Subject: V-belt sheave for our fan and pump drives

Hello,

We service belt-driven fans, pumps and compressors, and we need a multi-groove V-belt sheave to keep in stock. Some sites run classical A belts and others B, and we want one item for both. With B belts the datum diameter must be 142.2 mm, because our speed tables are built on it. A speed change of up to 10% with A belts is acceptable. We expect to buy 2,000 a year and aim for under 70 dollars each.

The heaviest drives take 20 kW at 1,750 rpm on B belts. A few lighter fans run at 3,600 rpm and need balance grade G6.3 at that speed. Groove run-out should stay within 0.3 mm.

The sheave must fit our SK quick-detachable bushings. Their cone is 71.44 mm under the flange and narrows 1 in 16 on the diameter. The flange is 98.4 mm across and up to 14.3 mm thick, and must stand 3.2 to 6.4 mm off the hub when tight. It has three tapped and three plain holes on an 84.14 mm circle, each tapped one 45 degrees clockwise of a plain one, seen from the flange end. Three 5/16-18 x 2 inch screws with lock washers come with each bushing and are tightened to 20 N m.

Our fitters reach only the outboard end of the shaft. The flange faces inboard on some machines and outboard on others, so both ways round must work. The sheave must come off without a hammer or puller.

Guards sit close: everything, including flange and screw heads, must fit within 115 mm along the shaft. One person fits it, often from a ladder, so please keep the sheave under 6 kg without its bushing.

It runs dry under a guard, but may wait a year on a warehouse shelf and must not rust there. Grooves should follow IP-20 so that any maker's belts fit.

Regards,
Purchasing, drive service

---

## What the drive asks of the sheave

At 1,750 rpm, 20 kW is 20,000 / 183 = 109 N m. I size for what the belts can carry, about 22 kW, which is 120 N m. At the B datum radius of 71.1 mm the effective pull is 120 / 0.0711 = 1,690 N. With belt tension, I estimate 3,000 N on the shaft.

Three other demands matter:
- **Spin:** at 3,600 rpm the rim runs at π x 0.151 x 60 = 28.5 m/s.
- **Bushing:** its cone tries to burst the hub. This load settles the iron and the web.
- **Handling:** the 6 kg limit rules out a solid block.

## One groove for two belts

| Choice | Options | Result |
|---|---|---|
| Groove | Separate A and B sheaves | Two stock items; rejected |
| | **A/B combination groove** | One item; speed shifts 7 to 8% |
| Number of grooves | Four, 82.6 mm wide | About 17.6 kW; too little |
| | **Five, 101.6 mm wide** | About 22 kW |
| | Six, 120.7 mm wide | Over the 115 mm limit |
| Hub | Full-width hub | About 7.6 kg; too heavy |
| | Web flush with one end | Belt pull acts 35 mm from the web's middle |
| | **Web between two recesses** | 4.9 kg; pull 1.6 mm from the web's middle |
| Blank | Solid iron bar | About 14 kg of bar for a 4.9 kg part |
| | **Sand casting** | Recesses and bore are cast in |

The power figures assume about 4.4 kW per B belt on this diameter.

The IP-20 combination groove has a 34 degree angle, is 15.54 mm wide at the top and 15.88 mm deep, and repeats every 19.05 mm. For a 142.2 mm B datum the outside diameter is 151.1 mm. The narrower A belt rides lower, at a datum of 132.1 mm.

A belt must wedge on the flanks and never touch the bottom. A B belt is 10.3 mm deep; even level with the rim it clears the bottom by 15.9 - 10.3 = 5.6 mm. An A belt, 12.7 x 7.9 mm, sits 4.6 mm down and clears by about 3 mm. Lips and roots have a 0.8 mm radius, so no sharp edge chafes a belt.

## A web that survives the cone

Each screw at 20 N m pulls about 20 / (0.2 x 0.00794) = 12.6 kN, or 37.8 kN for three. With a dry cone (friction 0.15) bearing over the whole 31.75 mm web, the pressure is 37,800 / (π x 70.1 x 31.75 x 0.181) = 30 N/mm2.

The weakest section runs through a plain screw hole. Only 1.8 mm of iron lies between hole and bore just behind the front edge break, and 7.2 mm between hole and recess diameter. Ignoring the rim's help, the mean hoop stress is 30 x 35.5 / 8.9 = 120 N/mm2. The thin inner wall takes more than its share, an estimated 140 N/mm2.

This settles three things:
- **Iron:** ductile, 65-45-12, which yields at about 310 N/mm2 and breaks only at about 448. Grey iron is cheaper, but class 20, at about 138, has no margin, and class 30, at 207, carries this load only with a dry cone and the right torque: a greased cone puts about 312 N/mm2 on the thin wall. Ductile iron also suits the rated 4,240 rpm, where the rim reaches 33.6 m/s. Grey iron is customarily held to 6,500 ft/min, or 33.0 m/s; ductile is run to 8,000 ft/min, or 40.6 m/s.
- **Web thickness:** half the thickness would double the stress in the thin wall to about 280 N/mm2, close to yield even with a dry cone. A much thicker web would leave the 50.8 mm screws short. With a 5 mm gap and a 2 mm washer, 50.8 - 31.75 - 7 = 12 mm reaches the flange's thread.
- **Dry cone:** at a greased friction of 0.05 the pressure rises to about 67 N/mm2 and the mean stress to over 260. The cone must be wiped clean.

The same pressure gives about 1,100 N m of friction grip on the cone, far above 120 N m.

## Setting the flange gap by the bore

On a taper of 1 in 16, a 0.1 mm change in diameter moves the bushing 1.6 mm. I aim for a 5 mm gap when tight and allow 0.7 mm of travel from first touch. The bore's mouth is therefore 71.44 - 5.7 / 16 = 71.08 mm, narrowing to 69.10 mm at the rear.

## Screws from the outboard end, either way round

The web has three plain 9.5 mm holes and three tapped 5/16-18 holes on the 84.14 mm circle. Seen from the front, each tapped hole is 45 degrees clockwise of a plain one, as in the flange, so the release screws meet solid metal.

- **Flange inboard:** screws pass from the rear through the plain holes into the flange.
- **Flange outboard:** screws pass through the flange into the tapped web.
- **Release:** the same screws go into the tapped holes left free, and their tips push flange and web apart.

Both recesses are 107.95 mm across. That clears the flange by 4.8 mm all round. A socket of 19 mm outside diameter on the bolt circle reaches 103.1 mm, inside the flat floor, which ends at 104.95 mm. The wall left under the grooves is (119.4 - 107.95) / 2 = 5.7 mm.

The front recess is 36.5 mm deep. The flange at its widest gap takes 14.3 + 6.4 = 20.7 mm, and a screw head and washer about 8 mm more, so nothing projects. The rear recess is 33.35 mm deep and houses the screw heads of the other mounting.

## Making 2,000 a year

| Piece | Material | Process |
|---|---|---|
| Sheave, 1 off | Cast iron, ductile, 65-45-12 | Sand cast, turned, drilled and tapped, grooved, balanced in two planes, oiled |

The price aim favours one casting with no joints. It is cast axis upright and parted through the web, with sand cores for bore and recesses. The rim is cast plain and the screw holes are drilled. The pattern needs 1 to 2 degrees of draft, 2.5 to 3 mm of machining stock and generous fillets; the finished recess corners are 1.5 mm radius.

Turning the plain body takes two settings, one from each end. The six holes are drilled from the rear, where all have a 10 mm countersink. The tapped holes also get an 8.3 mm lead-in at the front. The grooves are cut last, with the sheave located on its own taper, so that they run true to the surface that carries it.

Every sheave is balanced in two planes before it goes into stock. One plane is cheaper but serves only up to 3,180 rpm, and a fitter taking a sheave off the shelf for a 3,600 rpm fan cannot see how it was balanced. G6.3 at the rated 4,240 rpm allows 6.3 / 444 x 4,900 = 70 g mm, half of it at each end. The finish is rust-preventive oil; paint would spoil the taper and threads.

## Bought parts and fitting

Nothing is bought for the sheave itself. The customer supplies bushing, screws, key and belts. To fit it:
1. Wipe the oil off bore, bushing and grooves.
2. Set the bushing in the bore and start the screws.
3. Slide the unit onto the keyed shaft and align it.
4. Tighten the screws in turn to 20 N m and check the flange gap, which the recess hides, with a depth gauge through a free tapped hole.
5. Fit and tension the belts, then fit the guard.

## Check against the brief

| Target | Verdict |
|---|---|
| A and B belts, B datum 142.2 mm, IP-20 | Met: 151.1 - 8.9 = 142.2 mm, with the IP-20 groove sizes given above |
| Speed change up to 10% | Met: 7% slower as the driving sheave, about 8% faster as the driven one |
| 20 kW at 1,750 rpm | To be tested: estimated 22 kW, depending on belt length and wrap, which covers a service factor of only 22 / 20 = 1.1; each drive's factor and the belt maker's rating must be worked out before release |
| Screws at 20 N m | To be tested: an estimated 140 N/mm2 in the thin wall against a yield of 310, with a higher local peak |
| 3,600 rpm, strength | Met for spin alone: hoop stress is 7,200 x 28.5², about 6 N/mm2 against a yield of 310 |
| G6.3 at 3,600 rpm | Met: every sheave is balanced in two planes to 70 g mm, and 3,600 rpm allows 6.3 / 377 x 4,900 = 82 g mm |
| Run-out 0.3 mm | To be tested: 0.25 mm specified |
| SK bushing, gap 3.2 to 6.4 mm | To be tested: 5 mm nominal |
| Screws from outboard, flange either way | Met: the screws reach 12 mm into the flange, or 50.8 - 14.3 - 7 = 29.5 mm into the web |
| Removal without hammer or puller | Met: jacking by the screws, whose 37.8 kN exceeds the 37.8 x (0.15 - 0.031) / 0.181 = 25 kN that frees a dry cone |
| 115 mm along the shaft | Met: 101.6 mm |
| Under 6 kg | Met: 4.9 kg |
| One year's storage without rust | To be tested |
| Under 70 dollars | Not costed; the single casting and plain oil finish serve it, but two-plane balancing and a dearer iron add to the price |

Weak spots, both still open:
- The 1.8 mm wall beside each plain hole follows from the SK taper and bolt circle and the 9.5 mm clearance hole. The local peak at the hole's edge may exceed the yield of 310 N/mm2 and relies on the iron giving slightly. Overtightening or a greased cone can still overload the hub, and a cracked hub can burst at speed. With a greased cone the thin wall takes about 267 x 140 / 120 = 312 N/mm2, just past yield. Smaller plain holes or a stronger ductile iron must first bring this below yield; then a tightening test with an oiled cone must show that the wall holds without cracking.
- A bushing closed 0.1 mm on a small shaft brings the gap down to about 3.4 mm, close to the lower limit. A bore just 0.2 / 16 = 0.0125 mm oversize uses up the rest, so the bore's tolerance, not set yet, and its nominal size must be settled together before drawings go out.

design.py (build123d, millimetres) builds the pieces and their assembly, and ends with product, the parts list, where each made piece names the folder of its shop programs. Its other words: order: each copy with the way it comes from, and how far; part_of: the larger machine; yearly: how many are made in a year; spec: the ratings, loads, sizes and flows of such a product.

FILE: design.py
"""Five-groove A/B V-belt sheave, 5.2 / 5.6 inch datum, for an SK quick-detachable (QD) bushing."""
from build123d import *


# Rating: every sheave is balanced in two planes before stock, as drives above 3180 rpm need (MPTA)
MAX_RPM = 4240
BALANCE_GRADE = "G6.3"
IRON_GRADE = "ASTM A536 65-45-12"  # ductile, yield 310 MPa, for the web, which the bushing wedges apart

# Rim: classical A/B combination grooves to IP-20
OUTSIDE_D = 5.95 * IN
GROOVES = 5
GROOVE_PITCH = 3 / 4 * IN
GROOVE_EDGE = 1 / 2 * IN  # end face to the middle of the first groove
GROOVE_TOP = 0.612 * IN
GROOVE_DEPTH = 5 / 8 * IN
GROOVE_ANGLE = 34
GROOVE_R = 0.8  # lips and roots, so that no edge chafes a belt
RUN_OUT = 0.25  # of each groove to the taper, total indicated
ROOT_D = OUTSIDE_D - 2 * GROOVE_DEPTH
FACE = (GROOVES - 1) * GROOVE_PITCH + 2 * GROOVE_EDGE
EDGE_BREAK = 0.5  # rim and bore

# Web between two recesses: the front one takes the bushing's flange, the rear one the screw heads
RECESS_D = 4.25 * IN
RECESS_R = 1.5  # between wall and web
FRONT_DEPTH = 36.5  # 1-7/16 inch
WEB = 1.25 * IN
WEB_FRONT = FACE - FRONT_DEPTH
WEB_REAR = WEB_FRONT - WEB  # depth of the rear recess

# Bore: QD hub SK, large end to the front
BUSHING_D = 71.44  # the bushing's cone under its flange, 2-13/16 inch
TAPER = 1 / 16  # on the diameter
FLANGE_GAP = 5  # web to the tightened bushing's flange, 3.2 to 6.4 allowed
DRAW_IN = 0.7  # the bushing's travel from first touch to tight
BORE_FRONT = BUSHING_D - (FLANGE_GAP + DRAW_IN) * TAPER
BORE_REAR = BORE_FRONT - WEB * TAPER

# Screw holes: QD SK, plain for standard mounting, tapped for reverse mounting and jacking off.
# The standard leaves a thin wall to the bore: the screws take 20 N m at most, with the cone dry.
BOLT_CIRCLE = 84.14  # 3-5/16 inch
SCREWS = 3
PLAIN_D = 9.5
PLAIN_ANGLE = 90
TAPPED_ANGLE = PLAIN_ANGLE - 45
THREAD_D = 7.94  # 5/16-18 UNC
THREAD_PITCH = 1.411  # 18 to the inch
COUNTERSINK_D = 10  # rear mouths of all six holes
LEAD_IN_D = 8.3  # front mouths of the tapped holes, deburred to the thread's root


def make_sheave():
    with BuildPart() as sheave:
        # Rim
        with BuildSketch():
            Circle(OUTSIDE_D / 2)
            Circle(RECESS_D / 2, mode=Mode.SUBTRACT)
        extrude(amount=FACE)
        chamfer(sheave.edges().filter_by(GeomType.CIRCLE), EDGE_BREAK)

        # Belt grooves
        with BuildSketch(Plane.XZ):
            with Locations(((OUTSIDE_D - GROOVE_DEPTH) / 2, FACE / 2)):
                with GridLocations(0, GROOVE_PITCH, 1, GROOVES):
                    Trapezoid(GROOVE_TOP, GROOVE_DEPTH, 90 - GROOVE_ANGLE / 2, rotation=90)
        revolve(axis=Axis.Z, mode=Mode.SUBTRACT)
        fillet(sheave.edges(Select.LAST).filter_by(GeomType.CIRCLE), GROOVE_R)

        # Web
        with BuildSketch(Plane.XY.offset(WEB_REAR)):
            Circle(RECESS_D / 2)
        extrude(amount=WEB)
        fillet(sheave.edges(Select.LAST).filter_by(GeomType.CIRCLE), RECESS_R)

        # Taper bore
        with Locations((0, 0, WEB_REAR + WEB / 2)):
            Cone(BORE_REAR / 2, BORE_FRONT / 2, WEB, mode=Mode.SUBTRACT)
        chamfer(sheave.edges(Select.LAST).filter_by(GeomType.CIRCLE), EDGE_BREAK)

        # Screw holes, from the rear face of the web
        for hole_d, angle in ((PLAIN_D, PLAIN_ANGLE), (THREAD_D, TAPPED_ANGLE)):
            with PolarLocations(BOLT_CIRCLE / 2, SCREWS, angle), Locations(Pos(Z=WEB_REAR) * Rot(X=180)):
                CounterSinkHole(hole_d / 2, COUNTERSINK_D / 2, counter_sink_angle=90)

        # Lead-ins for the screws of reverse mounting
        with Locations((0, 0, WEB_FRONT)), PolarLocations(BOLT_CIRCLE / 2, SCREWS, TAPPED_ANGLE):
            CounterSinkHole(THREAD_D / 2, LEAD_IN_D / 2, counter_sink_angle=90)
    return sheave.part


if __name__ == "__main__":
    assembly = Compound(children=[
        Location((0, 0, 0), (0, 0, 3)) * make_sheave(),  # Sheave-1
    ])

product = {
    "name": f"Five-groove A/B V-belt QD sheave, 5.2 / 5.6 SK, {MAX_RPM} rpm max",
    "yearly": 2000,
    "part_of": "V-belt drive",
    "pieces": {"Sheave": {
        "folder": "sheave", "material": "cast iron",  # ductile iron of IRON_GRADE
        "finish": "bright steel",  # bare ductile iron, turned all over and oiled
        "threads": [{"male": False, "d": THREAD_D, "pitch": THREAD_PITCH,
                     "from": [x, y, WEB_REAR], "to": [x, y, WEB_FRONT]}
                    for x, y, _ in (at.position for at in PolarLocations(BOLT_CIRCLE / 2, SCREWS, TAPPED_ANGLE))]}},
    "order": [{"put": ["Sheave-1"]}],
    "spec": {
        "size": [OUTSIDE_D, OUTSIDE_D, FACE],
        "grams": 4900,
        "mates": [["Sheave-1", "QD hub SK"], ["Sheave-1", "5/16-18"]],
        # Five B belts at 22 kW and 1750 rpm bear on the flanks and also turn it with 120 N m; one force
        "loads": [{"on": "Sheave-1", "newtons": 3000, "way": [-1, 0, 0], "at": [ROOT_D / 2, 0, FACE / 2]}],
    },
}
